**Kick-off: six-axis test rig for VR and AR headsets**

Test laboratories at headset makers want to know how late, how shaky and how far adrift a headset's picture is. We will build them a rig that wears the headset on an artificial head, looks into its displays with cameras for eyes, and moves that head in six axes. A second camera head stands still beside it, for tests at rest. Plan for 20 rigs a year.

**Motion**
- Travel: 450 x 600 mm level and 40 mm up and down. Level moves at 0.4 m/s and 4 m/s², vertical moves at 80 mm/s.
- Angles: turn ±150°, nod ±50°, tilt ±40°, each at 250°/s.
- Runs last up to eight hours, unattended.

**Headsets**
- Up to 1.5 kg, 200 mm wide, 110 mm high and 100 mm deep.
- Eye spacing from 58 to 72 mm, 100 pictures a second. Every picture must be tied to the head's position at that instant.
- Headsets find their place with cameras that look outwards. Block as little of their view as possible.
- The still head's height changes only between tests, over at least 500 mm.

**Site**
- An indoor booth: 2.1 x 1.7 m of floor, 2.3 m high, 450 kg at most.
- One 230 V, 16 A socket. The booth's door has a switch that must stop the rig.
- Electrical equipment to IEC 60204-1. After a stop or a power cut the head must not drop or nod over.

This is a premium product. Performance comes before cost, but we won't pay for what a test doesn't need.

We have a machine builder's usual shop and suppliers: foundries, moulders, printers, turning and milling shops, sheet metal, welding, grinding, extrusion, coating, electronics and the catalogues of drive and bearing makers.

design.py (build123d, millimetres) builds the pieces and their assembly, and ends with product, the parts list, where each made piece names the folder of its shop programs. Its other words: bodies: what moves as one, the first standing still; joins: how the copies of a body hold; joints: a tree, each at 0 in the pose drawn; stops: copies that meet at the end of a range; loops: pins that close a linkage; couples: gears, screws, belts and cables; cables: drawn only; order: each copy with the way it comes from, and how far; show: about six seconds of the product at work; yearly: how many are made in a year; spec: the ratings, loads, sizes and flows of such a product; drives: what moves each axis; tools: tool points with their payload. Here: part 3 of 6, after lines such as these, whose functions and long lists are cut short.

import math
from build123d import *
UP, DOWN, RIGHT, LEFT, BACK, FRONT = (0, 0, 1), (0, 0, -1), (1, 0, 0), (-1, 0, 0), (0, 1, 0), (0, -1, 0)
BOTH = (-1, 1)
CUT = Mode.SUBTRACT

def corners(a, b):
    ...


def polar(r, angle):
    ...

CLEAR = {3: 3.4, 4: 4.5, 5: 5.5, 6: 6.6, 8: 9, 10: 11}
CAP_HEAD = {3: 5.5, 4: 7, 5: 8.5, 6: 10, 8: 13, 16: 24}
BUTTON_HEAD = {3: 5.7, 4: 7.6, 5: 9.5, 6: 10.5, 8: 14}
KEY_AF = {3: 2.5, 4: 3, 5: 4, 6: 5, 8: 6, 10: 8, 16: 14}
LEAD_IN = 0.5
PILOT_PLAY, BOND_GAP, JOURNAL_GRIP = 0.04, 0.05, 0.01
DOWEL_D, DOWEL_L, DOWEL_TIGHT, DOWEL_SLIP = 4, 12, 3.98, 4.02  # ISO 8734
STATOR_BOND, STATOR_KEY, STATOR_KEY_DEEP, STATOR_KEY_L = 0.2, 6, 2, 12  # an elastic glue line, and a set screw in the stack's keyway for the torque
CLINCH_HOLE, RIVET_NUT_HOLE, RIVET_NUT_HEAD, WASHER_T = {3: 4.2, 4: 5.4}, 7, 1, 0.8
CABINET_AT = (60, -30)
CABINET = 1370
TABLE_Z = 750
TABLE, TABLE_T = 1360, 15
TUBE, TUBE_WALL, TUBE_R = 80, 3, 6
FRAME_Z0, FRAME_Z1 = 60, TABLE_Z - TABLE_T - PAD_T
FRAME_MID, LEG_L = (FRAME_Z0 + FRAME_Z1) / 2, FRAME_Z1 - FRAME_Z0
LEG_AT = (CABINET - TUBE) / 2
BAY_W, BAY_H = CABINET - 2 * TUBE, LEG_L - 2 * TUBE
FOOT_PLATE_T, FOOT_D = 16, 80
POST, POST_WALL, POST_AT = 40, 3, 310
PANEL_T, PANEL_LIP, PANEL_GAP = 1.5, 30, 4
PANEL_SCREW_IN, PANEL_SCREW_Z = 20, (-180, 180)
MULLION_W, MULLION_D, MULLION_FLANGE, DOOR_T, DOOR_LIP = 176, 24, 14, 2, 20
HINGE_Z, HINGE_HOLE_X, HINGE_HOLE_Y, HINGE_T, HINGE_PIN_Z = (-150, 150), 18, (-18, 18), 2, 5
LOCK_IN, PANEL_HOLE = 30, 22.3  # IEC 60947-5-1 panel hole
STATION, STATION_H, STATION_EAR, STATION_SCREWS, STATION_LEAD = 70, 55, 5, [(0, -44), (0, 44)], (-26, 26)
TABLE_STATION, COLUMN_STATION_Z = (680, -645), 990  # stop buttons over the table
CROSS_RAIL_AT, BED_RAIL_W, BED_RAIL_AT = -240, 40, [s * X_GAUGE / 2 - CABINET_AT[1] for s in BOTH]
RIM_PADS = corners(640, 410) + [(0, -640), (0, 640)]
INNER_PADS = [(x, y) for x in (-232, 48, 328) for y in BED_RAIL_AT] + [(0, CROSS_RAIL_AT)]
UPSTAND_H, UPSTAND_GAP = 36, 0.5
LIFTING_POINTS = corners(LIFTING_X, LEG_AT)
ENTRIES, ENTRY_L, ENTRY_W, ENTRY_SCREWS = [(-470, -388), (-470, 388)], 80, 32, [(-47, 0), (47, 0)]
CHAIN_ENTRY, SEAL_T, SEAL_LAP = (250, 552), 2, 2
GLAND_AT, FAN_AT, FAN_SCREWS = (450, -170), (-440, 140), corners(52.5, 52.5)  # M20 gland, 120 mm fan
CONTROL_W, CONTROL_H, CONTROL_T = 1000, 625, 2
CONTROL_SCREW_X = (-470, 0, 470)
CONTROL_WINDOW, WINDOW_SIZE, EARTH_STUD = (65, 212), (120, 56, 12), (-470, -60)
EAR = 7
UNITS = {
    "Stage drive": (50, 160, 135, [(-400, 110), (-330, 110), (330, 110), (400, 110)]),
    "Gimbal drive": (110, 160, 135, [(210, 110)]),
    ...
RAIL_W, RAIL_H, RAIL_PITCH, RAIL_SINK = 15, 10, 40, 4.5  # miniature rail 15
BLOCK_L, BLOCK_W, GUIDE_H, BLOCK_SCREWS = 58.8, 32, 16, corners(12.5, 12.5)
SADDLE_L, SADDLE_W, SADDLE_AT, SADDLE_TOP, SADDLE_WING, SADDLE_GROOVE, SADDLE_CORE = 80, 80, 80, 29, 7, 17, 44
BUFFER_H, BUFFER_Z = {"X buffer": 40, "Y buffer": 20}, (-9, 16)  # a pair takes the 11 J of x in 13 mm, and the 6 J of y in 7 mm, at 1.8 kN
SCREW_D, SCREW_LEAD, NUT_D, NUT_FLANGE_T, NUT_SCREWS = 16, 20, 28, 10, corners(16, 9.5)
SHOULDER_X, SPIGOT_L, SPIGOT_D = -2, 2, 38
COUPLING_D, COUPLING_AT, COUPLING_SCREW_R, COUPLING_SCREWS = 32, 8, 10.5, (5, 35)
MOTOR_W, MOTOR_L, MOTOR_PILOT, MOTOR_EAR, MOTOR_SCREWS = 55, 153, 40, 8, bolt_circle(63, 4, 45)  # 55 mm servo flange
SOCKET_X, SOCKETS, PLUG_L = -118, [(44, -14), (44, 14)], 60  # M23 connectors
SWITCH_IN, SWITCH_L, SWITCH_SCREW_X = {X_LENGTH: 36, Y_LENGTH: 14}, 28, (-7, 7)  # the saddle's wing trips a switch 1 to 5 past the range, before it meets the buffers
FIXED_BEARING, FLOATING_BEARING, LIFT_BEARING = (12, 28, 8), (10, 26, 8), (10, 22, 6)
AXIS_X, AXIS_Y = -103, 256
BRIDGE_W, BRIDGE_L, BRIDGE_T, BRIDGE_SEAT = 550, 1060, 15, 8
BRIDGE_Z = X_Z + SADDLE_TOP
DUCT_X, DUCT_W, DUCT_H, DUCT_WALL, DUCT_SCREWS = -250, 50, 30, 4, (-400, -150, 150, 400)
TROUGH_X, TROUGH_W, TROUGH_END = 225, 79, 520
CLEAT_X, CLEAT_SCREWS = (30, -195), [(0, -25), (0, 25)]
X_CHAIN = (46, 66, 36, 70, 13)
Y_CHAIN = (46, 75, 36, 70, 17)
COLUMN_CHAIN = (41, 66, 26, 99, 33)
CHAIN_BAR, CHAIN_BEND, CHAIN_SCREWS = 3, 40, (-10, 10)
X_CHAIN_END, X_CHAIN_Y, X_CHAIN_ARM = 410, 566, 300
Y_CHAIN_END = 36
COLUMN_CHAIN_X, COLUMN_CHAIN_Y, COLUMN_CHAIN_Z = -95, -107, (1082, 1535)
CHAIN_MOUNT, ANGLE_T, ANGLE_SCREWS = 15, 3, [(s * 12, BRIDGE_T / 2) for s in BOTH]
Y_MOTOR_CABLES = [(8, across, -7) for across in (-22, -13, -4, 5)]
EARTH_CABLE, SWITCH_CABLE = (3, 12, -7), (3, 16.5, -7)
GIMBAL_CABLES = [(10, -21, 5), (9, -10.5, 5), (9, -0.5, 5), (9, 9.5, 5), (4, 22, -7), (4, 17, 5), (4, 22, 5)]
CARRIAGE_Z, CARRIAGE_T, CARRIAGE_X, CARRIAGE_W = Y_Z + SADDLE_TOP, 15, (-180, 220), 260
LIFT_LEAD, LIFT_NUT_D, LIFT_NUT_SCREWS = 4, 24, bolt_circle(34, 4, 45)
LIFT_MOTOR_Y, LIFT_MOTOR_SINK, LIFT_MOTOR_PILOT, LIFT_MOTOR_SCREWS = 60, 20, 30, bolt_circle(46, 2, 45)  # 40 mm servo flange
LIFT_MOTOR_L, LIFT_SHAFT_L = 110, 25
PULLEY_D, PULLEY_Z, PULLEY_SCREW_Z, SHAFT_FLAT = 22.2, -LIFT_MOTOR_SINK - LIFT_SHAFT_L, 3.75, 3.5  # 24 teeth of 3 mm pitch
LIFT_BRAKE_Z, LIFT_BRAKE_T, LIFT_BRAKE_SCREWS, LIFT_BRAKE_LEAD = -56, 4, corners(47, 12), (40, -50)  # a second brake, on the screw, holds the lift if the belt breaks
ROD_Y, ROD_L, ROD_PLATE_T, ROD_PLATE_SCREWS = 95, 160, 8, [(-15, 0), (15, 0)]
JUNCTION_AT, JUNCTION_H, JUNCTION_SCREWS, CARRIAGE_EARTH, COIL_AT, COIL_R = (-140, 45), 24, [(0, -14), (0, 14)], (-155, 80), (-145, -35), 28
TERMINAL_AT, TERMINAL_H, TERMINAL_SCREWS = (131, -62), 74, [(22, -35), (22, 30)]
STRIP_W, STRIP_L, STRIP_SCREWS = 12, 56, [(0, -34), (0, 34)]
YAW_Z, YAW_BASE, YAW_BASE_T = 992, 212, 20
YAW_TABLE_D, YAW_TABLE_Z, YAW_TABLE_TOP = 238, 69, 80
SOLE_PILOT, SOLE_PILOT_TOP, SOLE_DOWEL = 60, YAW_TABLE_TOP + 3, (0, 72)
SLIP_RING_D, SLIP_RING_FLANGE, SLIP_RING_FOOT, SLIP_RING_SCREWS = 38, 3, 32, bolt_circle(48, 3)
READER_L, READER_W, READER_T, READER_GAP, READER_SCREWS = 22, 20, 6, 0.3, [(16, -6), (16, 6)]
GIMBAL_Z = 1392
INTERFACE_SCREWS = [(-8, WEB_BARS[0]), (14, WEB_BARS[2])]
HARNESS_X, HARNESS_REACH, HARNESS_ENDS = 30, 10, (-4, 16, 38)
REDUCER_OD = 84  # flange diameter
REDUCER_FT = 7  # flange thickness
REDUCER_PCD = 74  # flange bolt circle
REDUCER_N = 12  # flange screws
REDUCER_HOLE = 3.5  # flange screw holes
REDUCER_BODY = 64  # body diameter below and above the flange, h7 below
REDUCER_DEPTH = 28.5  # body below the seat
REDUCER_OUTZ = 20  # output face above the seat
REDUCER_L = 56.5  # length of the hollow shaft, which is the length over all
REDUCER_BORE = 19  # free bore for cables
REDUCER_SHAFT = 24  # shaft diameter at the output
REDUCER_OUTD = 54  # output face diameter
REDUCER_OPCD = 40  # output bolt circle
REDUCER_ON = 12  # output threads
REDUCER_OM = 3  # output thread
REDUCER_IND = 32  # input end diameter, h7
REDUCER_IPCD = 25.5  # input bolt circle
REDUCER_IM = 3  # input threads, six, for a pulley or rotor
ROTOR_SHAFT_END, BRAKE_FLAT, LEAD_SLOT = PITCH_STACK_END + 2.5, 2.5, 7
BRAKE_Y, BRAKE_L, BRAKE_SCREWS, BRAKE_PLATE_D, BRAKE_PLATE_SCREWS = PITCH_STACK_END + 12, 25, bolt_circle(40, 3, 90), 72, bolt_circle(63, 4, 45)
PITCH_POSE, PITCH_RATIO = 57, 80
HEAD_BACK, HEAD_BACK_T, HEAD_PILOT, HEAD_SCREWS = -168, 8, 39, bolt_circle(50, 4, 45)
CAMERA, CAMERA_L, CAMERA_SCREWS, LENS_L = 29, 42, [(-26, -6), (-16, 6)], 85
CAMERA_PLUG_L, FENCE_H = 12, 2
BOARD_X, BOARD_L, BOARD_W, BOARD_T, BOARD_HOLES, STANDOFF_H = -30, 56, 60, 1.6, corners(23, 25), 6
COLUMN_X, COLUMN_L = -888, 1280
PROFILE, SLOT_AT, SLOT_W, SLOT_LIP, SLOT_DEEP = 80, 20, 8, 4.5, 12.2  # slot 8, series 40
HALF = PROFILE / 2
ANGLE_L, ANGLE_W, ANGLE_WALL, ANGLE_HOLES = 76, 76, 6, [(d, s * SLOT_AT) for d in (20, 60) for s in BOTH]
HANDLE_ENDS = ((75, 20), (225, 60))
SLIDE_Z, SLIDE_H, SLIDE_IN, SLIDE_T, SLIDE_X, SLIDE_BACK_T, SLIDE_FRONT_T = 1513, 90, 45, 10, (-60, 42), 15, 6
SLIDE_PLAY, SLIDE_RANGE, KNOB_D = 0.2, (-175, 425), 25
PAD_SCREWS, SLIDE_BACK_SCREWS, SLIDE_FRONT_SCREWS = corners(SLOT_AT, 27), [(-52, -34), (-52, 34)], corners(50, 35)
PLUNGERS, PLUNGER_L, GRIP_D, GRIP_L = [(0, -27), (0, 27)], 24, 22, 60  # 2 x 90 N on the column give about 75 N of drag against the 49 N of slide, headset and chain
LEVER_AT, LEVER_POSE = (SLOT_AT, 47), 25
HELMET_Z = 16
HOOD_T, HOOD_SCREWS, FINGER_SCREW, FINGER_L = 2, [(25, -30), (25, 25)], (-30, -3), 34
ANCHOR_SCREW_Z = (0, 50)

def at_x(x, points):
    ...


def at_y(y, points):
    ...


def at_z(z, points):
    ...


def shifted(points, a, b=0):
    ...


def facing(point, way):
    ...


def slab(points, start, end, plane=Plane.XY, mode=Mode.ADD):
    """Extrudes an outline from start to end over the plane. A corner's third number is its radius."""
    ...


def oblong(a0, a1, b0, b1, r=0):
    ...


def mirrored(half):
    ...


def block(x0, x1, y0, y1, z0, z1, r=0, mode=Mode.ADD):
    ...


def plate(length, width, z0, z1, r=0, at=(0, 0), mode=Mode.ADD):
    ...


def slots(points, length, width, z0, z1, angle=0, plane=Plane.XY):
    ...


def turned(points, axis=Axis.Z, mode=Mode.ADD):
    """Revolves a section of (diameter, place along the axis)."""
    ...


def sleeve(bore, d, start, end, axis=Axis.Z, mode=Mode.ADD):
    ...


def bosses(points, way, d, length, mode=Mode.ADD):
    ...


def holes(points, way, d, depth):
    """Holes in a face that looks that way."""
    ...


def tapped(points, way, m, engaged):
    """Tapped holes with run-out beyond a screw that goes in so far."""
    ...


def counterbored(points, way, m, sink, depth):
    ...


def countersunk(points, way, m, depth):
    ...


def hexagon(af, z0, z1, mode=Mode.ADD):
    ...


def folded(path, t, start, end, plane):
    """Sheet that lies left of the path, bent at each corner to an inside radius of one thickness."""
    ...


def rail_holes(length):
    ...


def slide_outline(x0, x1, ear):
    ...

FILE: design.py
def make_slide_pad(ear=False):
    with BuildPart() as pad:
        slab(slide_outline(-36, 36, ear), HALF + (0 if ear else 2 * SLIDE_PLAY), SLIDE_IN, Plane.XZ)
        for s in BOTH:
            plate(SLOT_W - 2 * SLIDE_PLAY, 6, -SLIDE_H / 2, SLIDE_H / 2 - 9, at=(s * SLOT_AT, 2 - HALF))  # tongues that run in the column's slots
        tapped(at_y(-SLIDE_IN, PAD_SCREWS), FRONT, 4, 10)
        if ear:
            holes(at_y(-SLIDE_IN, [LEVER_AT]), FRONT, CLEAR[6], 8)
        else:
            holes(at_y(-SLIDE_IN, PLUNGERS), FRONT, 17, 8)
    return pad.part


def make_slide_clamp_pad():
    return make_slide_pad(ear=True)


def make_slide_back():
    with BuildPart() as back:
        block(SLIDE_X[0], SLIDE_X[0] + SLIDE_BACK_T, -SLIDE_IN, SLIDE_IN, -SLIDE_H / 2, SLIDE_H / 2)
        for s in BOTH:
            tapped(at_y(s * SLIDE_IN, SLIDE_BACK_SCREWS), (0, s, 0), 5, 10)
        tapped(at_x(SLIDE_X[0], [*HOOD_SCREWS, FINGER_SCREW]), LEFT, 4, SLIDE_BACK_T)
    return back.part


def make_slide_front():
    face = SLIDE_X[1] + SLIDE_FRONT_T
    with BuildPart() as front:
        block(SLIDE_X[1], face, -SLIDE_IN - SLIDE_T - 1, SLIDE_IN + SLIDE_T + 1, -SLIDE_H / 2, SLIDE_H / 2)
        countersunk(at_x(face, SLIDE_FRONT_SCREWS), RIGHT, 4, SLIDE_FRONT_T)
        tapped(at_x(face, shifted(HEAD_SCREWS, 0, HELMET_Z)), RIGHT, 6, SLIDE_FRONT_T)
    return front.part


def make_chain_hood():
    x, top = SLIDE_X[0], SLIDE_H / 2 + 6
    face = COLUMN_CHAIN_Y + 2 * COLUMN_CHAIN[3] - COLUMN_CHAIN[2] / 2
    with BuildPart() as hood:
        folded([(x, -SLIDE_H / 2), (x, top), (x - 76, top)], HOOD_T, 3 * HOOD_T - face, HALF, Plane.XZ)
        folded([(x, 0), (x, face), (x - 72, face)], HOOD_T, 12, top - 3 * HOOD_T, Plane.XY)
        slab([(x - 76, -HALF), (x - 62, -HALF), (x - 76, -20)], top - HOOD_T, top, mode=CUT)
        holes(at_x(x, [*HOOD_SCREWS, FINGER_SCREW]), RIGHT, CLEAR[4], HOOD_T)
        holes([(x - 17 - 22 * k, y, top) for k in range(3) for y in (-20, 36)], UP, CLEAR[4], HOOD_T)
        holes([(COLUMN_CHAIN_X + dx, face, COLUMN_CHAIN_Z[1] - SLIDE_Z) for dx in CHAIN_SCREWS], BACK, CLINCH_HOLE[4], HOOD_T)
    return hood.part


def make_cable_finger():
    with BuildPart() as finger:
        slab([(0, -5), (0, 5), (6 - FINGER_L, 5, 4), (6 - FINGER_L, 70, 2), (-FINGER_L, 70, 2), (-FINGER_L, -5)], -5, 5)
        holes([(-FINGER_L, 0, 0)], LEFT, CLEAR[4], FINGER_L)
    return finger.part


def make_chain_anchor():
    face = COLUMN_CHAIN_Y + COLUMN_CHAIN[2] / 2
    with BuildPart() as anchor:
        folded([(COLUMN_CHAIN_X - 36, face), (-HALF, face), (-HALF, 0)], HOOD_T, -CHAIN_MOUNT, 12, Plane.XY)
        block(-HALF - HOOD_T, -HALF, -55, 0, 0, ANCHOR_SCREW_Z[1] + 16)
        holes([(-HALF, -SLOT_AT, z) for z in ANCHOR_SCREW_Z], RIGHT, CLEAR[8], HOOD_T)
        holes([(COLUMN_CHAIN_X + dx, face, 0) for dx in CHAIN_SCREWS], FRONT, CLINCH_HOLE[4], HOOD_T)
    return anchor.part


# ---------------------------------------------------------------- bought parts

def shank(m, length):
    return [(0, -length), (0.8 * m, -length), (m, 0.1 * m - length)]


def make_cap_screw(m, length):
    with BuildPart() as screw:
        turned([*shank(m, length), (m, 0), (CAP_HEAD[m], 0), (CAP_HEAD[m], 0.9 * m), (CAP_HEAD[m] - 0.2 * m, m), (0, m)])
        hexagon(KEY_AF[m], 0.45 * m, m, CUT)
    return screw.part


def make_button_screw(m, length):
    d = BUTTON_HEAD[m]
    with BuildPart() as screw:
        turned([*shank(m, length), (m, 0), (d, 0), (d, 0.08 * m), (0.9 * d, 0.22 * m), (0.42 * d, 0.55 * m), (0, 0.55 * m)])
        hexagon(0.62 * m, 0.2 * m, m, CUT)
    return screw.part


def make_sunk_screw(m, length):
    with BuildPart() as screw:
        turned([*shank(m, length), (m, -0.62 * m), (2.24 * m, 0), (0, 0)])
        hexagon(0.62 * m, -0.44 * m, 0, CUT)
    return screw.part


def make_set_screw(m, length):
    with BuildPart() as screw:
        turned([*shank(m, length), (m, 0), (0, 0)])
        hexagon(m / 2, -m / 2, 0, CUT)
    return screw.part


def make_thumb_screw():
    with BuildPart() as screw:
        turned([*shank(4, 10), (4, 0), (8, 0), (8, 6), (16, 6), (16, 9.5), (0, 9.5)])
    return screw.part


def make_hexagon_nut(m, af, height):
    with BuildPart() as nut:
        hexagon(af, 0, height)
        holes([(0, 0, height)], UP, m, height)
    return nut.part


def make_clinch_nut(m, d, height):
    with BuildPart() as nut:
        turned([(m, -0.9), (CLINCH_HOLE[m], -0.9), (CLINCH_HOLE[m], 0), (d, 0), (d, height), (m, height)])
    return nut.part


def make_rivet_nut():  # at its set length, without the collar that folds behind the wall
    with BuildPart() as nut:
        turned([(5, -12.3), (RIVET_NUT_HOLE, -12.3), (RIVET_NUT_HOLE, 0), (10, 0), (10, RIVET_NUT_HEAD), (5.6, RIVET_NUT_HEAD), (5.6, -6.8), (5, -6.8)])
    return nut.part


def make_ring(bore, d, width):
    with BuildPart() as ring:
        sleeve(bore, d, 0, width)
    return ring.part


def make_inner_ring(bore, d, width):
    return make_ring(bore, bore + 0.32 * (d - bore), width)


def make_outer_ring(bore, d, width):
    shield, land = bore + 0.32 * (d - bore) + 0.1, d - 0.3 * (d - bore)
    with BuildPart() as ring:
        turned([(shield, 0.3), (land, 0.3), (land, 0), (d, 0), (d, width), (land, width), (land, width - 0.3), (shield, width - 0.3)])
    return ring.part


def make_roller_inner_ring(bore, d, width, screws, m):
    with BuildPart() as ring:
        sleeve(bore, bore + 0.42 * (d - bore), 0, width)
        holes(at_z(width, screws), UP, m, width)
    return ring.part


def make_roller_outer_ring(bore, d, width, screws, m):
    with BuildPart() as ring:
        sleeve(bore + 0.42 * (d - bore) + 0.2, d, 0, width)
        counterbored(at_z(width, screws), UP, m, m + 0.5, width)
    return ring.part


def make_stator(d, inside, _, stack, winding, hall_board=0):
    coil = 0.96 * d - 1.2
    with BuildPart() as stator:
        turned([(inside, 0), (inside + 2.6, 0), (inside + 2.6, 1 - winding), (inside + 4.6, -winding), (coil - 2, -winding), (coil, 1 - winding), (coil, 0), (d, 0), (d, stack), (coil, stack),
                (coil, stack + winding - 1), (coil - 2, stack + winding), (inside + 4.6, stack + winding), (inside + 2.6, stack + winding - 1), (inside + 2.6, stack), (inside, stack)])
        if hall_board:
            sleeve(inside + 4.6, coil - 2, stack + winding, stack + winding + hall_board)
        else:
            block(-STATOR_KEY / 2, STATOR_KEY / 2, d / 2 - STATOR_KEY_DEEP, d, 0, stack, mode=CUT)  # keyway
    return stator.part


def make_rotor(_, inside, bore, stack, __):
    with BuildPart() as rotor:
        sleeve(bore, inside - 1.2, -2, stack + 2)
    return rotor.part


def make_encoder_reader():
    with BuildPart() as reader:
        block(0, READER_L, -READER_W / 2, READER_W / 2, 0, READER_T, 1.5)
        counterbored(at_z(READER_T, READER_SCREWS), UP, 3, 3.5, READER_T)
    return reader.part


def make_pin(d, length):
    with BuildPart() as pin:
        turned([(0, 0), (d - 1, 0), (d, LEAD_IN), (d, length - LEAD_IN), (d - 1, length), (0, length)])
    return pin.part


def make_end_buffer(length):
    with BuildPart() as buffer:
        block(-length / 2, length / 2, -SADDLE_CORE / 2, SADDLE_CORE / 2, *BUFFER_Z)
        slots([(0, -SCREW_D / 2)], 2 * SCREW_D + 4, SCREW_D + 4, -length / 2, length / 2, 90, Plane.YZ)
    return buffer.part


def make_slip_ring_housing():
    with BuildPart() as case:
        turned([(20.2, 10), (SLIP_RING_D - 0.1, 10), (SLIP_RING_D - 0.1, SOLE_PILOT_TOP), (56, SOLE_PILOT_TOP), (56, SOLE_PILOT_TOP + SLIP_RING_FLANGE), (0, SOLE_PILOT_TOP + SLIP_RING_FLANGE),
                (0, YAW_TABLE_TOP), (26.2, YAW_TABLE_TOP), (26.2, 16), (20.2, 16)])
        holes(at_z(SOLE_PILOT_TOP, SLIP_RING_SCREWS), DOWN, CLEAR[3], SLIP_RING_FLANGE)
    return case.part


def make_slip_ring_core():
    with BuildPart() as core:
        plate(SLIP_RING_FOOT, SLIP_RING_FOOT, 0, 9.9, 10)
        turned([(0, 0), (20, 0), (20, 16), (26, 16), (26, YAW_TABLE_TOP - 0.1), (0, YAW_TABLE_TOP - 0.1)])
    return core.part


def make_spring_plunger():  # its pin is drawn pressed in
    with BuildPart() as plunger:
        turned([(0, 0), (7.5, 0), (7.5, 1), (14, 1), (16, 2), (16, 1 + PLUNGER_L), (0, 1 + PLUNGER_L)])
        hexagon(8, PLUNGER_L - 4, 1 + PLUNGER_L, CUT)
    return plunger.part


def make_studded_knob(d, height, m, stud):
    with BuildPart() as buffer:
        turned([*shank(m, stud), (m, 0), (d, 0), (d, height - 1), (d - 2, height), (0, height)])
    return buffer.part


def make_levelling_foot():  # in one with its bonded rubber sole
    with BuildPart() as foot:
        turned([(0, 0), (FOOT_D, 0), (FOOT_D, 7), (32, 20), (16, 22), (16, 115), (0, 115)])
        hexagon(24, 26, 35)
    return foot.part


def make_hinge_leaf(outer):
    knuckles = [(-30, -10.1), (10.1, 30)] if outer else [(-10, 10)]
    side = -1 if outer else 1
    with BuildPart() as leaf:
        block(side * 5.5, side * 25, -30, 30, 0, HINGE_T)
        for start, end in knuckles:
            block(0, side * 6, start, end, 0.2, HINGE_T)
            bosses([(0, start, HINGE_PIN_Z)], BACK, 9.8, end - start)
        bosses([(0, -30, HINGE_PIN_Z)], BACK, 5 if outer else 5.1, 60, Mode.ADD if outer else CUT)
        holes([(side * HINGE_HOLE_X, y, HINGE_T) for y in HINGE_HOLE_Y], UP, CLEAR[4], HINGE_T)
    return leaf.part


def make_lock_body():
    with BuildPart() as body:
        turned([(10.1, 4), (22, 4), (22, -DOOR_T), (28, -DOOR_T), (28, -6), (20, -6), (20, 0.1 - MULLION_D), (10.1, 0.1 - MULLION_D)])
    return body.part


def make_lock_cam():
    with BuildPart() as cam:
        turned([(0, -MULLION_D), (10, -MULLION_D), (10, 4.1), (14, 4.1), (14, 6), (0, 6)])
        plate(8, 8, 6, 12)
        slab(mirrored([(10, -MULLION_D - 4), (10, -MULLION_D - 2), (4, -MULLION_D)]), -9, LOCK_IN + 14, Plane.YZ)  # its ramps draw the door onto the seal
    return cam.part


def make_stop_button():
    with BuildPart() as button:
        turned([(0, -14), (22, -14), (22, 0), (29, 0), (29, 14), (40, 16), (40, 26), (30, 32), (0, 33)])
    return button.part

def make_reset_button():
    with BuildPart() as button:
        turned([(0, -14), (22, -14), (22, 0), (29, 0), (29, 10), (23, 10), (23, 9), (0, 9)])
    return button.part


def make_stop_station():
    with BuildPart() as box:
        plate(STATION, STATION, 0, STATION_H, 6)
        plate(20, STATION + 36, 0, STATION_EAR, 4)
        holes([(0, 0, STATION_H)], UP, 22, 16)
        holes(at_z(STATION_EAR, STATION_SCREWS), UP, CLEAR[6], STATION_EAR)
    return box.part


def chain_entry_place(cable):
    _, across, inward = cable
    return 1.4 * across, -8 if inward < 0 else 6


def chain_entry_cables():
    return [(*chain_entry_place(cable), cable[0]) for cable in (*Y_MOTOR_CABLES, EARTH_CABLE, SWITCH_CABLE, *GIMBAL_CABLES)]


def make_entry_seal(cables):
    with BuildPart() as seal:
        with BuildSketch():
            SlotOverall(ENTRY_L + 2 * SEAL_LAP, ENTRY_W + 2 * SEAL_LAP)
        extrude(amount=1.2 * SEAL_T)
        for x, y, d in cables:
            holes([(x, y, 0)], DOWN, d, 2 * SEAL_T)
    return seal.part


def make_duct_guard():
    width, height = DUCT_W - 2 * DUCT_WALL, DUCT_H - 2 * DUCT_WALL
    with BuildPart() as guard:
        plate(width, height, -8, 0)
        plate(width + 4, height + 4, 0, 1.5, 2)
        plate(width - 3, height - 3, -8, 1.5, 2, mode=CUT)
    return guard.part


def make_isolator_knob():
    with BuildPart() as knob:
        turned([(0, -14), (22, -14), (22, 0), (48, 0), (48, 8), (0, 8)])
        plate(10, 44, 8, 28, 3)
    return knob.part


def make_contact_block():
    with BuildPart() as contacts:
        plate(40, 46, -52, -DOOR_T, 3)
        holes([(0, 0, -DOOR_T)], UP, 22, 14)
    return contacts.part


def make_cable_gland():
    with BuildPart() as gland:
        turned([(10, -8), (20, -8), (20, 0), (24, 0), (24, 22), (18, 27), (10, 27)])
        hexagon(25, 0, 6.5)
        holes([(0, 0, 6.5)], UP, 10, 6.5)
    return gland.part


def make_panel_socket():
    with BuildPart() as socket:
        turned([(0, -30), (20, -30), (20, -10), (22, -10), (22, 0), (29, 0), (29, 5), (15, 5), (15, -9), (0, -9)])
    return socket.part


def make_door_seal():
    with BuildPart() as seal:
        plate(10, BAY_H - 20, 0, 3)
    return seal.part


def make_edge_guard():
    length, width, r = WINDOW_SIZE
    with BuildPart() as guard:
        plate(length, width, -CONTROL_T, 0, r)
        for z in (0, -CONTROL_T - 1.5):
            plate(length + 2, width + 2, z, z + 1.5, r + 1)
        plate(length - 4, width - 4, -CONTROL_T - 1.5, 1.5, r - 2, mode=CUT)
    return guard.part


def make_cable_clamp():
    with BuildPart() as clamp:
        plate(12, 60, 0, 12, 2)
        plate(12, 36, 0, 8, mode=CUT)
        holes(at_z(12, CLEAT_SCREWS), UP, CLEAR[4], 12)
    return clamp.part


def make_harness_socket():
    with BuildPart() as socket:
        plate(2 * HARNESS_REACH + 7, 8, 0, 2)
        block(-7, 7, *HARNESS_ENDS[:2], 0, 12)
        block(-5, 5, HARNESS_ENDS[1] - 8, HARNESS_ENDS[1], 2, 10, mode=CUT)
        holes([(s * HARNESS_REACH, 0, 2) for s in BOTH], UP, CLEAR[3], 2)
    return socket.part


def make_harness_plug():
    with BuildPart() as plug:
        block(-7, 7, *HARNESS_ENDS[1:], 0.5, 12, 2)
        block(-5, 5, HARNESS_ENDS[1] - 8, HARNESS_ENDS[1], 2, 10)
    return plug.part


def make_sensor_junction():
    with BuildPart() as box:
        plate(24, 44, 0, JUNCTION_H, 3)
        holes(at_z(JUNCTION_H, JUNCTION_SCREWS), UP, CLEAR[4], JUNCTION_H)
    return box.part


def make_fan():  # frame and impeller are one solid
    with BuildPart() as fan:
        plate(120, 120, -25, 0, 6)
        sleeve(44, 116, -25, 0, mode=CUT)
        with Locations((0, 0, -12)), PolarLocations(39, 7):
            Box(40, 26, 1.5, rotation=(35, 0, 0))
        holes(at_z(0, FAN_SCREWS), UP, 4, 25)
    return fan.part


def make_unit(name):
    width, height, depth, _ = UNITS[name]
    with BuildPart() as unit:
        plate(width, height, 0, depth, 2)
        plate(16, height + 4 * EAR, 0, 2, 3)
        holes([(0, s * (height / 2 + EAR), 2) for s in BOTH], UP, CLEAR[4], 2)
        for s in BOTH:
            plate(0.7 * width, height / 8, depth, depth + 8, at=(0, s * 0.35 * height))  # terminals
        slots([(0, k * height / 12) for k in range(-2, 3)], 0.7 * width, 2, depth - 1, depth)  # vents
    return unit.part


def rail_section(play=0):
    w, h = RAIL_W / 2 + play, RAIL_H
    return mirrored([(w, -play), (w, 0.45 * h), (w - 1.2, 0.58 * h), (w - 1.2, 0.68 * h), (w, 0.8 * h), (w, h + play)])


def make_guide_rail(length):
    with BuildPart() as rail:
        slab(rail_section(), -length / 2, length / 2, Plane.YZ)
        holes(at_z(RAIL_H, rail_holes(length)), UP, 3.5, RAIL_H)
        holes(at_z(RAIL_H, rail_holes(length)), UP, 6, RAIL_SINK)
    return rail.part


def make_guide_block():
    with BuildPart() as runner:
        plate(43.4, BLOCK_W, 4, GUIDE_H)
        plate(BLOCK_L, BLOCK_W - 1, 4, GUIDE_H - 0.6)
        slab(rail_section(0.02), -BLOCK_L, BLOCK_L, Plane.YZ, CUT)
        holes(at_z(GUIDE_H, BLOCK_SCREWS), UP, 3, 4)
    return runner.part


def make_ball_screw(length):
    journal = FLOATING_BEARING[0] + JOURNAL_GRIP
    with BuildPart() as screw:
        turned([(0, -64), (9, -64), (10, -63.5), (10, -32), (11, -32), (12, -31.5), (12, SHOULDER_X), (SCREW_D, SHOULDER_X), (SCREW_D, length + 1), (journal, length + 1), (journal, length + 10.5), (9, length + 11), (0, length + 11)], Axis.X)
    return screw.part


def make_ball_nut():
    with BuildPart() as nut:
        turned([(SCREW_D + 0.2, -NUT_FLANGE_T), (46, -NUT_FLANGE_T), (46, 0), (NUT_D - 0.02, 0), (NUT_D - 0.02, 37), (NUT_D - 2, 38), (SCREW_D + 0.2, 38)], Axis.X)
        plate(100, 100, -15, 15, mode=Mode.INTERSECT)
        holes(at_x(0, NUT_SCREWS), RIGHT, CLEAR[4], NUT_FLANGE_T)
    return nut.part


def make_bellows_coupling():
    folds = [(d, 13 + 3.5 * k + dz) for k in range(4) for d, dz in ((22, 0), (22, 0.75), (COUPLING_D - 1, 1.75), (22, 2.75))]
    with BuildPart() as coupling:
        turned([(9, 0), (COUPLING_D, 0), (COUPLING_D, 13), *folds, (22, 27), (COUPLING_D, 27), (COUPLING_D, 40), (10, 40), (10, 27), (19, 27), (19, 13), (9, 13)])
        for z in (0, 29):
            block(0, COUPLING_D, -0.5, 0.5, z, z + 11, mode=CUT)  # slits of the clamp hubs, whose screws aren't drawn
        holes([(COUPLING_SCREW_R, COUPLING_D / 2, z) for z in COUPLING_SCREWS], BACK, CAP_HEAD[4], 10)
    return coupling.part


def make_stage_motor():
    w = MOTOR_W / 2
    with BuildPart() as motor:
        slab(oblong(-w, w, -w, w, 4), -MOTOR_EAR, 0, Plane.YZ)
        slab(mirrored([(17, -w, 1), (17, -17, 4), (w, -17, 1), (w, 17, 1), (17, 17, 4), (17, w, 1)]), -MOTOR_L, -MOTOR_EAR, Plane.YZ)
        bosses([(0, 0, 0)], RIGHT, MOTOR_PILOT - 0.02, 2.5)
        holes([(2.5, 0, 0)], RIGHT, 9.2, 30)
        sleeve(10, 16, -MOTOR_L, 0.6 - MOTOR_L, Axis.X, CUT)
        holes(at_x(-MOTOR_L, corners(12, 22)), LEFT, 5, 1.5)  # screws of the encoder's cap
        for s in BOTH:
            for x in (30 - MOTOR_L, -MOTOR_EAR - 12):  # seams
                block(x, x + 0.6, -w, w, s * (w - 0.4), s * w, mode=CUT)
                block(x, x + 0.6, s * (w - 0.4), s * w, -w, w, mode=CUT)
        holes(at_x(0, MOTOR_SCREWS), RIGHT, CLEAR[5], MOTOR_EAR)
        block(3 - MOTOR_L, 27 - MOTOR_L, 15, SOCKETS[0][0], -17, 17)
        for y, z in SOCKETS:
            bosses([(2 - MOTOR_L, y, z)], RIGHT, 24, SOCKET_X + MOTOR_L - 2)
            bosses([(SOCKET_X, y, z)], RIGHT, 23, 8)
    return motor.part


def make_motor_shaft(d, out, flat=0):
    with BuildPart() as shaft:
        turned([(0, -27), (d, -27), (d, out - LEAD_IN), (d - 1, out), (0, out)])
        if flat:
            block(flat, d, -d, d, out - 20, out, mode=CUT)
    return shaft.part


def make_stop_rod():
    with BuildPart() as rod:
        turned([*shank(8, ROD_L), (8, 0), (0, 0)])
    return rod.part


def make_motor_plug():
    with BuildPart() as plug:
        turned([(23, 0), (26, 0), (26, 16), (23, 17), (23, 21), (25, 22), (25, 42), (22, 43), (22, 47), (24, 48), (24, 56), (16, PLUG_L), (0, PLUG_L), (0, 9), (23, 9)], Axis.X)
    return plug.part


def make_limit_switch():  # it senses 4 from its outer end
    with BuildPart() as switch:
        plate(SWITCH_L, 10, 0, 8, 1)
        holes([(x, 0, 8) for x in SWITCH_SCREW_X], UP, CLEAR[3], 8)
    return switch.part


def make_chain_link(size, end=False):
    pitch, width, height = size[:3]
    r, side = height / 2 - 0.2, width / 2
    with BuildPart() as link:
        bosses([(0, side, 0)], FRONT, 2 * r, 2.8)  # outer cheek with its eye
        block(0, pitch - r - 1, side - 2.8, side, -r, r)
        holes([(0, side, 0)], BACK, 8.4, 2.8)
        bosses([(pitch, side - 3, 0)], FRONT, 2 * r, 3)  # inner cheek with its pin
        block(r + 1, pitch, side - 6, side - 3, -r, r)
        bosses([(pitch, side - 3, 0)], BACK, 8, 2.5)
        block(r + 1, pitch - r - 1, side - 4, side - 2, -r, r)
        mirror(about=Plane.XZ)
        for s in (-1,) if end else BOTH:  # crossbars
            plate(pitch - 2 * r - 2, width, s * height / 2, s * (height / 2 - CHAIN_BAR), at=(pitch / 2, 0))
            plate(0.46 * pitch, width - 13, s * height / 2, s * (height / 2 - CHAIN_BAR), at=(pitch / 2, 0))
        if end:
            holes([(pitch / 2, y, -height / 2) for y in CHAIN_SCREWS], DOWN, CLEAR[4], CHAIN_BAR)
    return link.part


def make_lift_screw():
    pin, end = 5.98, LIFT_BRAKE_Z - 9
    with BuildPart() as screw:
        turned([(0, end), (pin - 1, end), (pin, end + LEAD_IN), (pin, PULLEY_Z), (8, PULLEY_Z), (8, -19), (10, -19), (10, 0), (12, 0), (12, 90), (11, 91), (0, 91)])
        block(SHAFT_FLAT, 5, -5, 5, PULLEY_Z, PULLEY_Z + 10, mode=CUT)
        block(-4, 4, -4, -BRAKE_FLAT, end, LIFT_BRAKE_Z + 1, mode=CUT)  # flat for the brake's hub
    return screw.part


def make_lift_nut():
    with BuildPart() as nut:
        turned([(12.2, -8), (42, -8), (42, 0), (LIFT_NUT_D - 0.02, 0), (LIFT_NUT_D - 0.02, 21), (LIFT_NUT_D - 2, 22), (12.2, 22)])
        holes(at_z(0, LIFT_NUT_SCREWS), UP, 4, 8)
    return nut.part


def make_lift_motor():
    with BuildPart() as motor:
        plate(40, 40, 0, LIFT_MOTOR_L, 3)
        bosses([(0, 0, 0)], DOWN, LIFT_MOTOR_PILOT - 0.02, 2.5)
        holes([(0, 0, -2.5)], DOWN, 8.2, 30)
        holes(at_z(LIFT_MOTOR_L, LIFT_MOTOR_SCREWS), UP, 11, LIFT_MOTOR_L - 5)
        holes(at_z(5, LIFT_MOTOR_SCREWS), UP, CLEAR[4], 5)
    return motor.part


def make_pulley():  # its teeth and the belt's aren't drawn
    with BuildPart() as pulley:
        turned([(8, 0), (16, 0), (16, 7.5), (26, 7.5), (26, 8.7), (PULLEY_D, 8.7), (PULLEY_D, 19), (26, 19), (26, 20.2), (8, 20.2)])
        for way in (RIGHT, BACK):
            bosses([(0, 0, PULLEY_SCREW_Z)], way, 4, 9, CUT)
    return pulley.part


def make_lift_belt():
    with BuildPart() as belt:
        with BuildSketch():
            SlotCenterToCenter(LIFT_MOTOR_Y, PULLEY_D + 2.6, rotation=90)
            SlotCenterToCenter(LIFT_MOTOR_Y, PULLEY_D, rotation=90, mode=CUT)
        extrude(amount=9)
    return belt.part


def make_terminal_strip():
    with BuildPart() as strip:
        plate(STRIP_W, STRIP_L, 0, TERMINAL_H - 4)
        plate(STRIP_W, STRIP_L + 22, 0, 2, 2)
        holes(at_z(2, STRIP_SCREWS), UP, CLEAR[4], 2)
    return strip.part


def make_encoder_interface():
    span = math.dist(*INTERFACE_SCREWS)
    with BuildPart() as box:
        plate(span - 12, 30, 0, 14, 4)
        plate(span + 10, 12, 0, 2, 3)
        holes([(s * span / 2, 0, 2) for s in BOTH], UP, CLEAR[3], 2)
    return box.part


def make_reducer_housing():
    up = (Align.CENTER, Align.CENTER, Align.MIN)
    with BuildPart() as case:
        with Locations((0, 0, -REDUCER_DEPTH)):
            Cylinder(REDUCER_BODY / 2, REDUCER_DEPTH + REDUCER_OUTZ - 1, align=up)
        chamfer(case.edges().filter_by(GeomType.CIRCLE), 0.8)
        Cylinder(REDUCER_OD / 2, REDUCER_FT, align=up)
        with Locations((0, 0, REDUCER_FT)):
            with PolarLocations(REDUCER_PCD / 2, REDUCER_N):
                Hole(REDUCER_HOLE / 2, REDUCER_FT)
        with BuildSketch(Plane.XY.offset(0.2 * REDUCER_DEPTH - REDUCER_DEPTH)):  # joint of the input cover
            Circle(REDUCER_BODY / 2 + 1)
            Circle(REDUCER_BODY / 2 - 0.4, mode=Mode.SUBTRACT)
        extrude(amount=0.5, mode=Mode.SUBTRACT)
        with Locations((0, 0, -REDUCER_DEPTH)):
            with PolarLocations(0.43 * REDUCER_BODY, 6, start_angle=30):  # sunk screws of the cover
                Cylinder(0.035 * REDUCER_BODY, 4, mode=Mode.SUBTRACT)
        with Locations((0, 0, 2)):  # the output turns in here, on its rollers
            Cylinder(REDUCER_OUTD / 2 + 0.45, REDUCER_OUTZ, align=up, mode=Mode.SUBTRACT)
        Hole(REDUCER_SHAFT / 2 + 0.45)
    return case.part


def make_reducer_output():
    with BuildPart() as disc:
        with Locations((0, 0, 2.3)):
            Cylinder(REDUCER_OUTD / 2, REDUCER_OUTZ - 2.3, align=(Align.CENTER, Align.CENTER, Align.MIN))
        chamfer(disc.edges().filter_by(GeomType.CIRCLE), 0.5)
        with Locations((0, 0, REDUCER_OUTZ)):
            with PolarLocations(REDUCER_OPCD / 2, REDUCER_ON):
                Hole(REDUCER_OM / 2, 1.5 * REDUCER_OM)
            Cylinder(REDUCER_SHAFT / 2 + 2.5, 2, mode=Mode.SUBTRACT)  # seat of the shaft's seal
        Hole(REDUCER_SHAFT / 2 + 0.45)
    return disc.part


def make_reducer_input_shaft():
    low, up = REDUCER_OUTZ + 1 - REDUCER_L, (Align.CENTER, Align.CENTER, Align.MIN)
    with BuildPart() as shaft:
        with Locations((0, 0, low)):
            Cylinder(REDUCER_SHAFT / 2, REDUCER_L, align=up)
            Cylinder(REDUCER_IND / 2, -REDUCER_DEPTH - 0.4 - low, align=up)
        with Locations((0, 0, low)):
            with PolarLocations(REDUCER_IPCD / 2, 6):
                Cylinder(REDUCER_IM / 2, 9, mode=Mode.SUBTRACT)
        Hole(REDUCER_BORE / 2)
        chamfer(shaft.faces().sort_by(Axis.Z)[-1].edges(), 0.5)
    return shaft.part


def make_brake_body():
    with BuildPart() as body:
        sleeve(11, 46, BRAKE_Y + 4.2, BRAKE_Y + BRAKE_L, Axis.Y)
        bosses(at_y(BRAKE_Y, BRAKE_SCREWS), BACK, 5, 5)
        holes(at_y(BRAKE_Y, BRAKE_SCREWS), FRONT, 3.2, BRAKE_L)
    return body.part


def make_brake_disc():
    with BuildPart() as disc:
        turned([(6, BRAKE_Y + 0.1), (34, BRAKE_Y + 0.1), (34, BRAKE_Y + 4.1), (10.5, BRAKE_Y + 4.1), (10.5, BRAKE_Y + 8), (6, BRAKE_Y + 8)], Axis.Y)
        block(-3, 3, BRAKE_Y + 0.1, BRAKE_Y + 8, BRAKE_FLAT + 0.02, 3.5)
    return disc.part


def make_camera():
    with BuildPart() as camera:
        slab(oblong(-CAMERA / 2, CAMERA / 2, -CAMERA / 2, CAMERA / 2, 2), -CAMERA_L, 0, Plane.YZ)
        holes([(0, 0, 0)], RIGHT, 25.4, 5)  # C-mount
        holes(at_z(-CAMERA / 2, CAMERA_SCREWS), DOWN, 3, 4.5)
        bosses([(-CAMERA_L, 0, -5)], LEFT, 8, CAMERA_PLUG_L)  # micro-BNC plug: it passes the roll shaft beside the other leads
    return camera.part


def make_eye_lens():
    with BuildPart() as lens:
        turned([(0, -4), (25.4, -4), (25.4, 0), (28, 0), (28, 14), (30, 14), (30, 24), (28, 24), (28, 32), (30, 32), (30, 46), (14, 52), (12, LENS_L), (6, LENS_L), (6, LENS_L - 1), (0, LENS_L - 1)], Axis.X)
    return lens.part


def make_standoff():
    with BuildPart() as standoff:
        hexagon(5.5, 0, STANDOFF_H)
        bosses([(0, 0, 0)], DOWN, 3, 5)
        holes([(0, 0, STANDOFF_H)], UP, 3, 4.5)
    return standoff.part


def make_slot_nut(m):
    with BuildPart() as nut:
        slab(mirrored([(4, -6.4), (6.75, -4), (6.75, 0), (3.9, 0), (3.9, 1.2)]), -10, 10, Plane.YZ)
        holes([(0, 0, 1.2)], UP, m, 8)
    return nut.part


def make_angle_bracket():
    with BuildPart() as bracket:
        slab([(0, 0), (ANGLE_L, 0), (ANGLE_L, ANGLE_WALL + 1), (ANGLE_WALL + 1, ANGLE_L), (0, ANGLE_L)], -ANGLE_W / 2, ANGLE_W / 2, Plane.XZ)
        block(ANGLE_WALL, ANGLE_L, 4 - ANGLE_W / 2, ANGLE_W / 2 - 4, ANGLE_WALL, ANGLE_L, mode=CUT)
        holes(at_z(ANGLE_WALL, ANGLE_HOLES), UP, CLEAR[8], ANGLE_WALL)
        holes([(ANGLE_WALL, y, z) for z, y in ANGLE_HOLES], RIGHT, CLEAR[8], ANGLE_WALL)
    return bracket.part


def make_handle():
    half = math.dist(*HANDLE_ENDS) / 2
    with BuildPart() as handle:
        slab(mirrored([(half - 22, 34, 8), (half - 11, 0), (half + 11, 0), (half + 11, 10, 3), (half - 9, 45, 10)]), -10, 10, Plane.XZ)
        for s in BOTH:
            holes([(s * half, 0, 45)], UP, CLEAR[8], 45)
            holes([(s * half, 0, 45)], UP, 15, 40)
    return handle.part


def make_cable_clip():
    with BuildPart() as clip:
        slab(mirrored([(3, -7), (4.5, -SLOT_LIP), (3.9, -SLOT_LIP), (3.9, 0), (13, 0), (13, 2), (8, 3), (8, 11, 3)]), -4, 4, Plane.YZ)
        slab(oblong(-6.5, 6.5, 2.5, 9.5, 2), -4, 4, Plane.YZ, CUT)
        block(-4, 4, -2.6, 2.6, -7, 0, mode=CUT)
    return clip.part


def make_clamping_lever():
    with BuildPart() as lever:
        turned([*shank(6, 25), (6, 0), (11, 0), (11, 4), (14, 4), (14, 23), (12, 25), (0, 25)])
        slab([(0, 14), (45, 25, 2), (45, 31, 2), (0, 24)], -4.5, 4.5, Plane.XZ)
        hexagon(3, 22, 26, CUT)
    return lever.part


# ---------------------------------------------------------------- putting it together

PLACES, BODIES, JOINS, ORDER = {}, {"frame": []}, [], []
JOINTS, COUPLES, DRIVES, LOOPS, STOPS, CHAINS = [], [], [], [], [], []
HOME = Location()
ALONG_X, ALONG_Y, ON_END, OVER, AROUND = Plane.YZ.location, Rot(-90, 0, 0), Rot(90, 0, 0), Rot(180, 0, 0), Rot(0, 0, 180)


class Bench:
    """Notes each copy's place, body and step of assembly, all given in the bench's own frame."""

    def __init__(self, body, frame=HOME, steps=ORDER):
        self.body, self.frame, self.steps = body, frame, steps

    def at(self, where=HOME, body=None):
        return Bench(body or self.body, self.frame * where, self.steps)

    def aside(self, where=HOME, body=None):
        return Bench(body or self.body, self.frame * where, [])

    def point(self, point=(0, 0, 0)):
        return [round(v, 4) for v in (self.frame * Pos(*point)).position]

    def way(self, way):
        return [round(v, 6) for v in (self.frame * Pos(*way)).position - self.frame.position]

    def place(self, name, where=HOME, body=None, **joins):
        PLACES.setdefault(name, []).append(self.frame * where)
        copy = f"{name}-{len(PLACES[name])}"
        BODIES.setdefault(body or self.body, []).append(copy)
        for kind, others in joins.items():
            JOINS.extend([copy, other, kind] for other in ([others] if isinstance(others, str) else others))
        return copy

    def put(self, names, way=UP, travel=100):
        self.steps.append({"put": names, "from": self.way(way), "travel": travel} if self.steps else {"put": names})
        return list(names)

    def reach_in(self, *moves, steps=1):
        """The rest of the last steps' way, outward."""
        for step in self.steps[-steps:]:
            way, travel = step.pop("from"), step.pop("travel")
            step["path"] = [[travel * v for v in way], *map(self.way, moves)]

    def fit(self, name, where=HOME, way=UP, travel=100, body=None, **joins):
        return self.put([self.place(name, where, body, **joins)], way, travel)[0]

    def set(self, name, points, way=UP, travel=30, **joins):
        return self.put([self.place(name, facing(point, way), **joins) for point in points], way, travel)

    def screw(self, head, m, length, points, way=UP):
        return self.set(f"{head} screw M{m}x{length}", points, way, length + 1)

    def bond(self, m, length, points, way=UP):
        """Screws on toothed washers, which lock them and bite through the coat."""
        self.set(f"Toothed washer M{m}", points, way, 5)
        self.screw("Button", m, length, [Vector(p) + Vector(way) * WASHER_T for p in points], way)

    def clinch(self, m, sheet, points, way=DOWN):
        self.set(f"Clinch nut M{m}", points, way, 5, press=sheet)

    def dowel(self, piece, points, way=UP, proud=DOWEL_L / 2):
        """Dowels pressed into that piece, at points of its face."""
        self.set("Dowel", [Vector(p) + Vector(way) * (proud - DOWEL_L) for p in points], way, 20, press=piece)

    def earth(self, point, way):
        self.set("Toothed washer M4", [point], way, 5)
        self.set("Earth stud", [Vector(point) + Vector(way) * WASHER_T], way, 10)

    def take(self, name, group, way=UP, travel=100):
        name = f"{name} {1 + sum(step.get('group', '').rpartition(' ')[0] == name for step in ORDER)}"
        ORDER.append({"group": name, "steps": group.steps})
        self.put([f"@{name}"], way, travel)

    def bearing(self, name, where, way, shaft_body):
        """A ball bearing, with its outer ring a push fit in the seat. Gives the inner ring."""
        return self.put([self.place(f"{name} outer ring", where), self.place(f"{name} inner ring", where, shaft_body)], way, 40)[1]

    def run(self, *points):
        return [(self.body, Vector(self.point(point)), None) for point in points]

    def joint(self, name, kind, moves, at, axis, span=None, **words):
        JOINTS.append({"name": name, "type": kind, "on": self.body, "moves": moves, "at": self.point(at), "axis": self.way(axis), **({"range": list(span)} if span else {}), **words})


def copies(name, piece):
    return [place * piece for place in PLACES[name]]


class Chain:
    """An energy chain. It leaves its fixed end along its bench's x, bends toward y and comes back to the moving end."""

    def __init__(self, name, size, bench, reach, joint, sense, floors):
        self.name, self.bench, self.reach, self.joint, self.sense = name, bench, reach, joint, sense
        self.pitch, _, self.height, self.radius, self.count = size
        self.pins, self.headings = self.lie(0)
        self.links = [Pos(*pin) * Rot(0, 0, heading) * Rot(90 * floors[k == self.count - 1], 0, 0) for k, (pin, heading) in enumerate(zip(self.pins, self.headings))]
        CHAINS.append(self)

    def track(self, s, straight):
        turn = min(max(s - straight, 0) / self.radius, math.pi)
        back = max(s - straight - math.pi * self.radius, 0)
        return min(s, straight) + self.radius * math.sin(turn) - back - self.pitch / 2, self.radius * (1 - math.cos(turn))

    def lie(self, travel):
        """The pins, and the links' headings, after so much travel of the joint."""
        straight = self.count * self.pitch / 2 - self.radius
        for _ in range(12):
            s, pins = 0, [self.track(0, straight)]
            for _ in range(self.count):
                for _ in range(5):
                    s += self.pitch - math.dist(pins[-1], self.track(s, straight))
                pins.append(self.track(s, straight))
            straight += (self.reach + self.sense * travel - self.pitch / 2 - pins[-1][0]) / 2
        return pins, [math.degrees(math.atan2(abs(b[1] - a[1]), b[0] - a[0])) for a, b in zip(pins, pins[1:])]

    def bends(self, travel):
        headings = self.lie(travel)[1]
        return {f"{self.name} chain hinge {k}": round(headings[k] - headings[k - 1] - self.headings[k] + self.headings[k - 1], 3) for k in range(2, self.count)}

    def fix_end(self, k, bench, sheet=None, t=0):
        end = Bench(bench.body, self.bench.frame * self.links[k], bench.steps)
        if sheet:
            end.clinch(4, sheet, [(self.pitch / 2, y, -self.height / 2 - t) for y in CHAIN_SCREWS])
        end.fit(f"{self.name} chain end", HOME, UP, 10)
        end.screw("Button", 4, 8, [(self.pitch / 2, y, CHAIN_BAR - self.height / 2) for y in CHAIN_SCREWS])

    def run(self, across, inward=0):
        """A cable's way through the links, from the fixed end."""
        links = [self.bench.at(Pos(*pin) * Rot(0, 0, heading), body) for pin, heading, body in zip(self.pins, self.headings, self.bodies)]
        return [(link.body, Vector(link.point((self.pitch / 2, inward, across))), Vector(link.way(RIGHT))) for link in links]

    def close(self, moving):
        self.bodies = [self.bench.body, *(f"{self.name} chain link {k}" for k in range(1, self.count - 1)), moving]
        for k in range(self.count - 1, 1, -1):
            bend = self.headings[k] - self.headings[k - 1]
            ORDER.append({"put": [self.bench.place(f"{self.name} chain link", self.links[k - 1], self.bodies[k - 1])], "in_place": "opened"})
            self.bench.at(body=self.bodies[k]).joint(f"{self.name} chain hinge {k}", "hinge", self.bodies[k - 1], (*self.pins[k], 0), DOWN, (round(-bend, 3), round(CHAIN_BEND - bend, 3)), limp=True)
        LOOPS.append({"between": self.bodies[:2], "at": self.bench.point((*self.pins[1], 0)), "axis": self.bench.way(UP)})


rig = Bench("frame")
cabinet = rig.at(Pos(*CABINET_AT))
control = cabinet.aside(Pos(0, CROSS_RAIL_AT - TUBE / 2 - RIVET_NUT_HEAD - CONTROL_T, FRAME_MID) * ON_END)
bridge = rig.at(Pos(AXIS_X, 0, BRIDGE_Z), "bridge")
carriage = rig.at(Pos(AXIS_X, AXIS_Y, CARRIAGE_Z + CARRIAGE_T), "carriage")
pedestal = rig.at(Pos(AXIS_X, AXIS_Y, YAW_Z), "pedestal")
yoke = rig.at(Pos(AXIS_X, AXIS_Y, GIMBAL_Z), "yoke")
cradle = yoke.aside(AROUND * Rot(0, -PITCH_POSE, 0), "cradle")
column = rig.at(Pos(COLUMN_X, 0, TABLE_Z))
slide = rig.aside(Pos(COLUMN_X, 0, SLIDE_Z), "helmet slide")
helmet_head = slide.at(Pos(SLIDE_X[1] + SLIDE_FRONT_T - HEAD_BACK, 0, HELMET_Z))
table_station = rig.at(Pos(*TABLE_STATION, TABLE_Z))
column_station = rig.at(Pos(COLUMN_X + SLOT_AT, HALF, COLUMN_STATION_Z) * ALONG_Y)
x_chain = Chain("Lower", X_CHAIN, rig.at(Plane((X_CHAIN_END, X_CHAIN_Y, TABLE_Z + X_CHAIN[2] / 2), RIGHT, FRONT).location), AXIS_X + X_CHAIN_ARM - X_CHAIN_END, "x", 1, (-1, 1))
y_chain = Chain("Upper", Y_CHAIN, bridge.at(Plane((TROUGH_X, Y_CHAIN_END, BRIDGE_SEAT + Y_CHAIN[2] / 2), FRONT, LEFT).location), Y_CHAIN_END - AXIS_Y, "y", -1, (-1, 1))
column_chain = Chain("Column", COLUMN_CHAIN, rig.at(Plane((COLUMN_X + COLUMN_CHAIN_X, COLUMN_CHAIN_Y, COLUMN_CHAIN_Z[0]), DOWN, RIGHT).location), COLUMN_CHAIN_Z[0] - COLUMN_CHAIN_Z[1], "helmet height", -1, (1, 1))


def cabinet_side(quarter):
    """A side of the cabinet as one faces it: the front is 0, the right 1."""
    return cabinet.at(Rot(0, 0, 90 * quarter) * Pos(0, -CABINET / 2, FRAME_MID) * ON_END)


def weld_frame():
    legs = [cabinet.fit("Hinge leg", Pos(s * LEG_AT, -LEG_AT, FRAME_MID) * Rot(0, 90 + 90 * s, 0)) for s in BOTH]
    legs += [cabinet.fit("Leg", Rot(0, 0, angle) * Pos(-LEG_AT, -LEG_AT, FRAME_MID)) for angle in (180, 270)]
    levels, crossing = [], {}
    for z in (FRAME_Z0 + TUBE / 2, FRAME_Z1 - TUBE / 2):
        rails = [cabinet.fit("Frame rail", Rot(0, 0, 90 * k) * Pos(0, -LEG_AT, z) * Rot(90 if levels and k % 2 == 0 else 0, 90, 0), weld=[legs[k], legs[k - 3]]) for k in range(4)]
        crossing[z] = cabinet.fit("Cross rail", Pos(0, CROSS_RAIL_AT, z) * Rot(0, 90, 0), weld=rails[1::2])
        levels.append(rails)
    low, high = levels
    post = cabinet.fit("Side post", Pos((POST - CABINET) / 2, POST_AT, FRAME_MID), LEFT, weld=[low[3], high[3]])
    cabinet_side(0).fit("Mullion", weld=[low[0], high[0]])
    cabinet.fit("Cabinet floor", Pos(0, 0, FRAME_Z0 - PANEL_T), DOWN, 20, weld=low)
    for k, leg in enumerate(legs):
        cabinet.fit("Foot plate", Rot(0, 0, 90 * k) * Pos(-LEG_AT, -LEG_AT, FRAME_Z0 - FOOT_PLATE_T), DOWN, 20, weld=leg)
    for name, points in (("Table pad", RIM_PADS), ("Lifting pad", LIFTING_POINTS)):
        for x, y in points:
            k = round(math.degrees(math.atan2(x, -y)) / 90) % 4
            cabinet.fit(name, Pos(x, y, FRAME_Z1) * Rot(0, 0, 90 * k), weld=high[k])
    bearers = {y: cabinet.fit("Bed rail", Pos(0, y, FRAME_Z1 - TUBE / 2) * Rot(0, 90, 0), weld=high[1::2]) for y in BED_RAIL_AT}
    for x, y in INNER_PADS:
        cabinet.fit("Table pad", Pos(x, y, FRAME_Z1), weld=bearers.get(y, crossing[FRAME_Z1 - TUBE / 2]))
    for k, rail in enumerate(high):
        where = Pos(*polar((BAY_W - PANEL_T) / 2, 90 * k - 90), TABLE_Z - TABLE_T - UPSTAND_GAP)
        cabinet.fit("Side upstand" if k % 2 else "Upstand", where * Rot(0, 0, 0 if k % 2 else 90), weld=rail)
    for z, rail in crossing.items():
        cabinet.set("Rivet nut", [(x, CROSS_RAIL_AT - TUBE / 2, z) for x in CONTROL_SCREW_X], FRONT, crimp=rail)
        cabinet.reach_in((0, -60, 0), (0, 0, TABLE_Z))
    for s in BOTH:
        for quarter, x, tube in [(k, s * BAY_W / 2, legs[k if s < 0 else k - 3]) for k in (1, 2, 3)] + [(3, -POST_AT - s * POST / 2, post)]:
            side = cabinet_side(quarter)
            side.set("Rivet nut", [(x, y, -PANEL_SCREW_IN) for y in PANEL_SCREW_Z], (-s, 0, 0), crimp=tube)
            side.reach_in((0, 0, 100))
    for x, y in corners(LEG_AT, LEG_AT):
        foot = cabinet.aside(Pos(x, y))
        foot.fit("Levelling foot")
        foot.fit("Thin nut M16", Pos(0, 0, FRAME_Z0 - FOOT_PLATE_T - 8))
        cabinet.take("foot", foot, DOWN, 80)


def fit_station(station):
    station.fit("Stop station")
    station.screw("Button", 6, 16, at_z(STATION_EAR, STATION_SCREWS))
    station.fit("Stop button", Pos(0, 0, STATION_H))
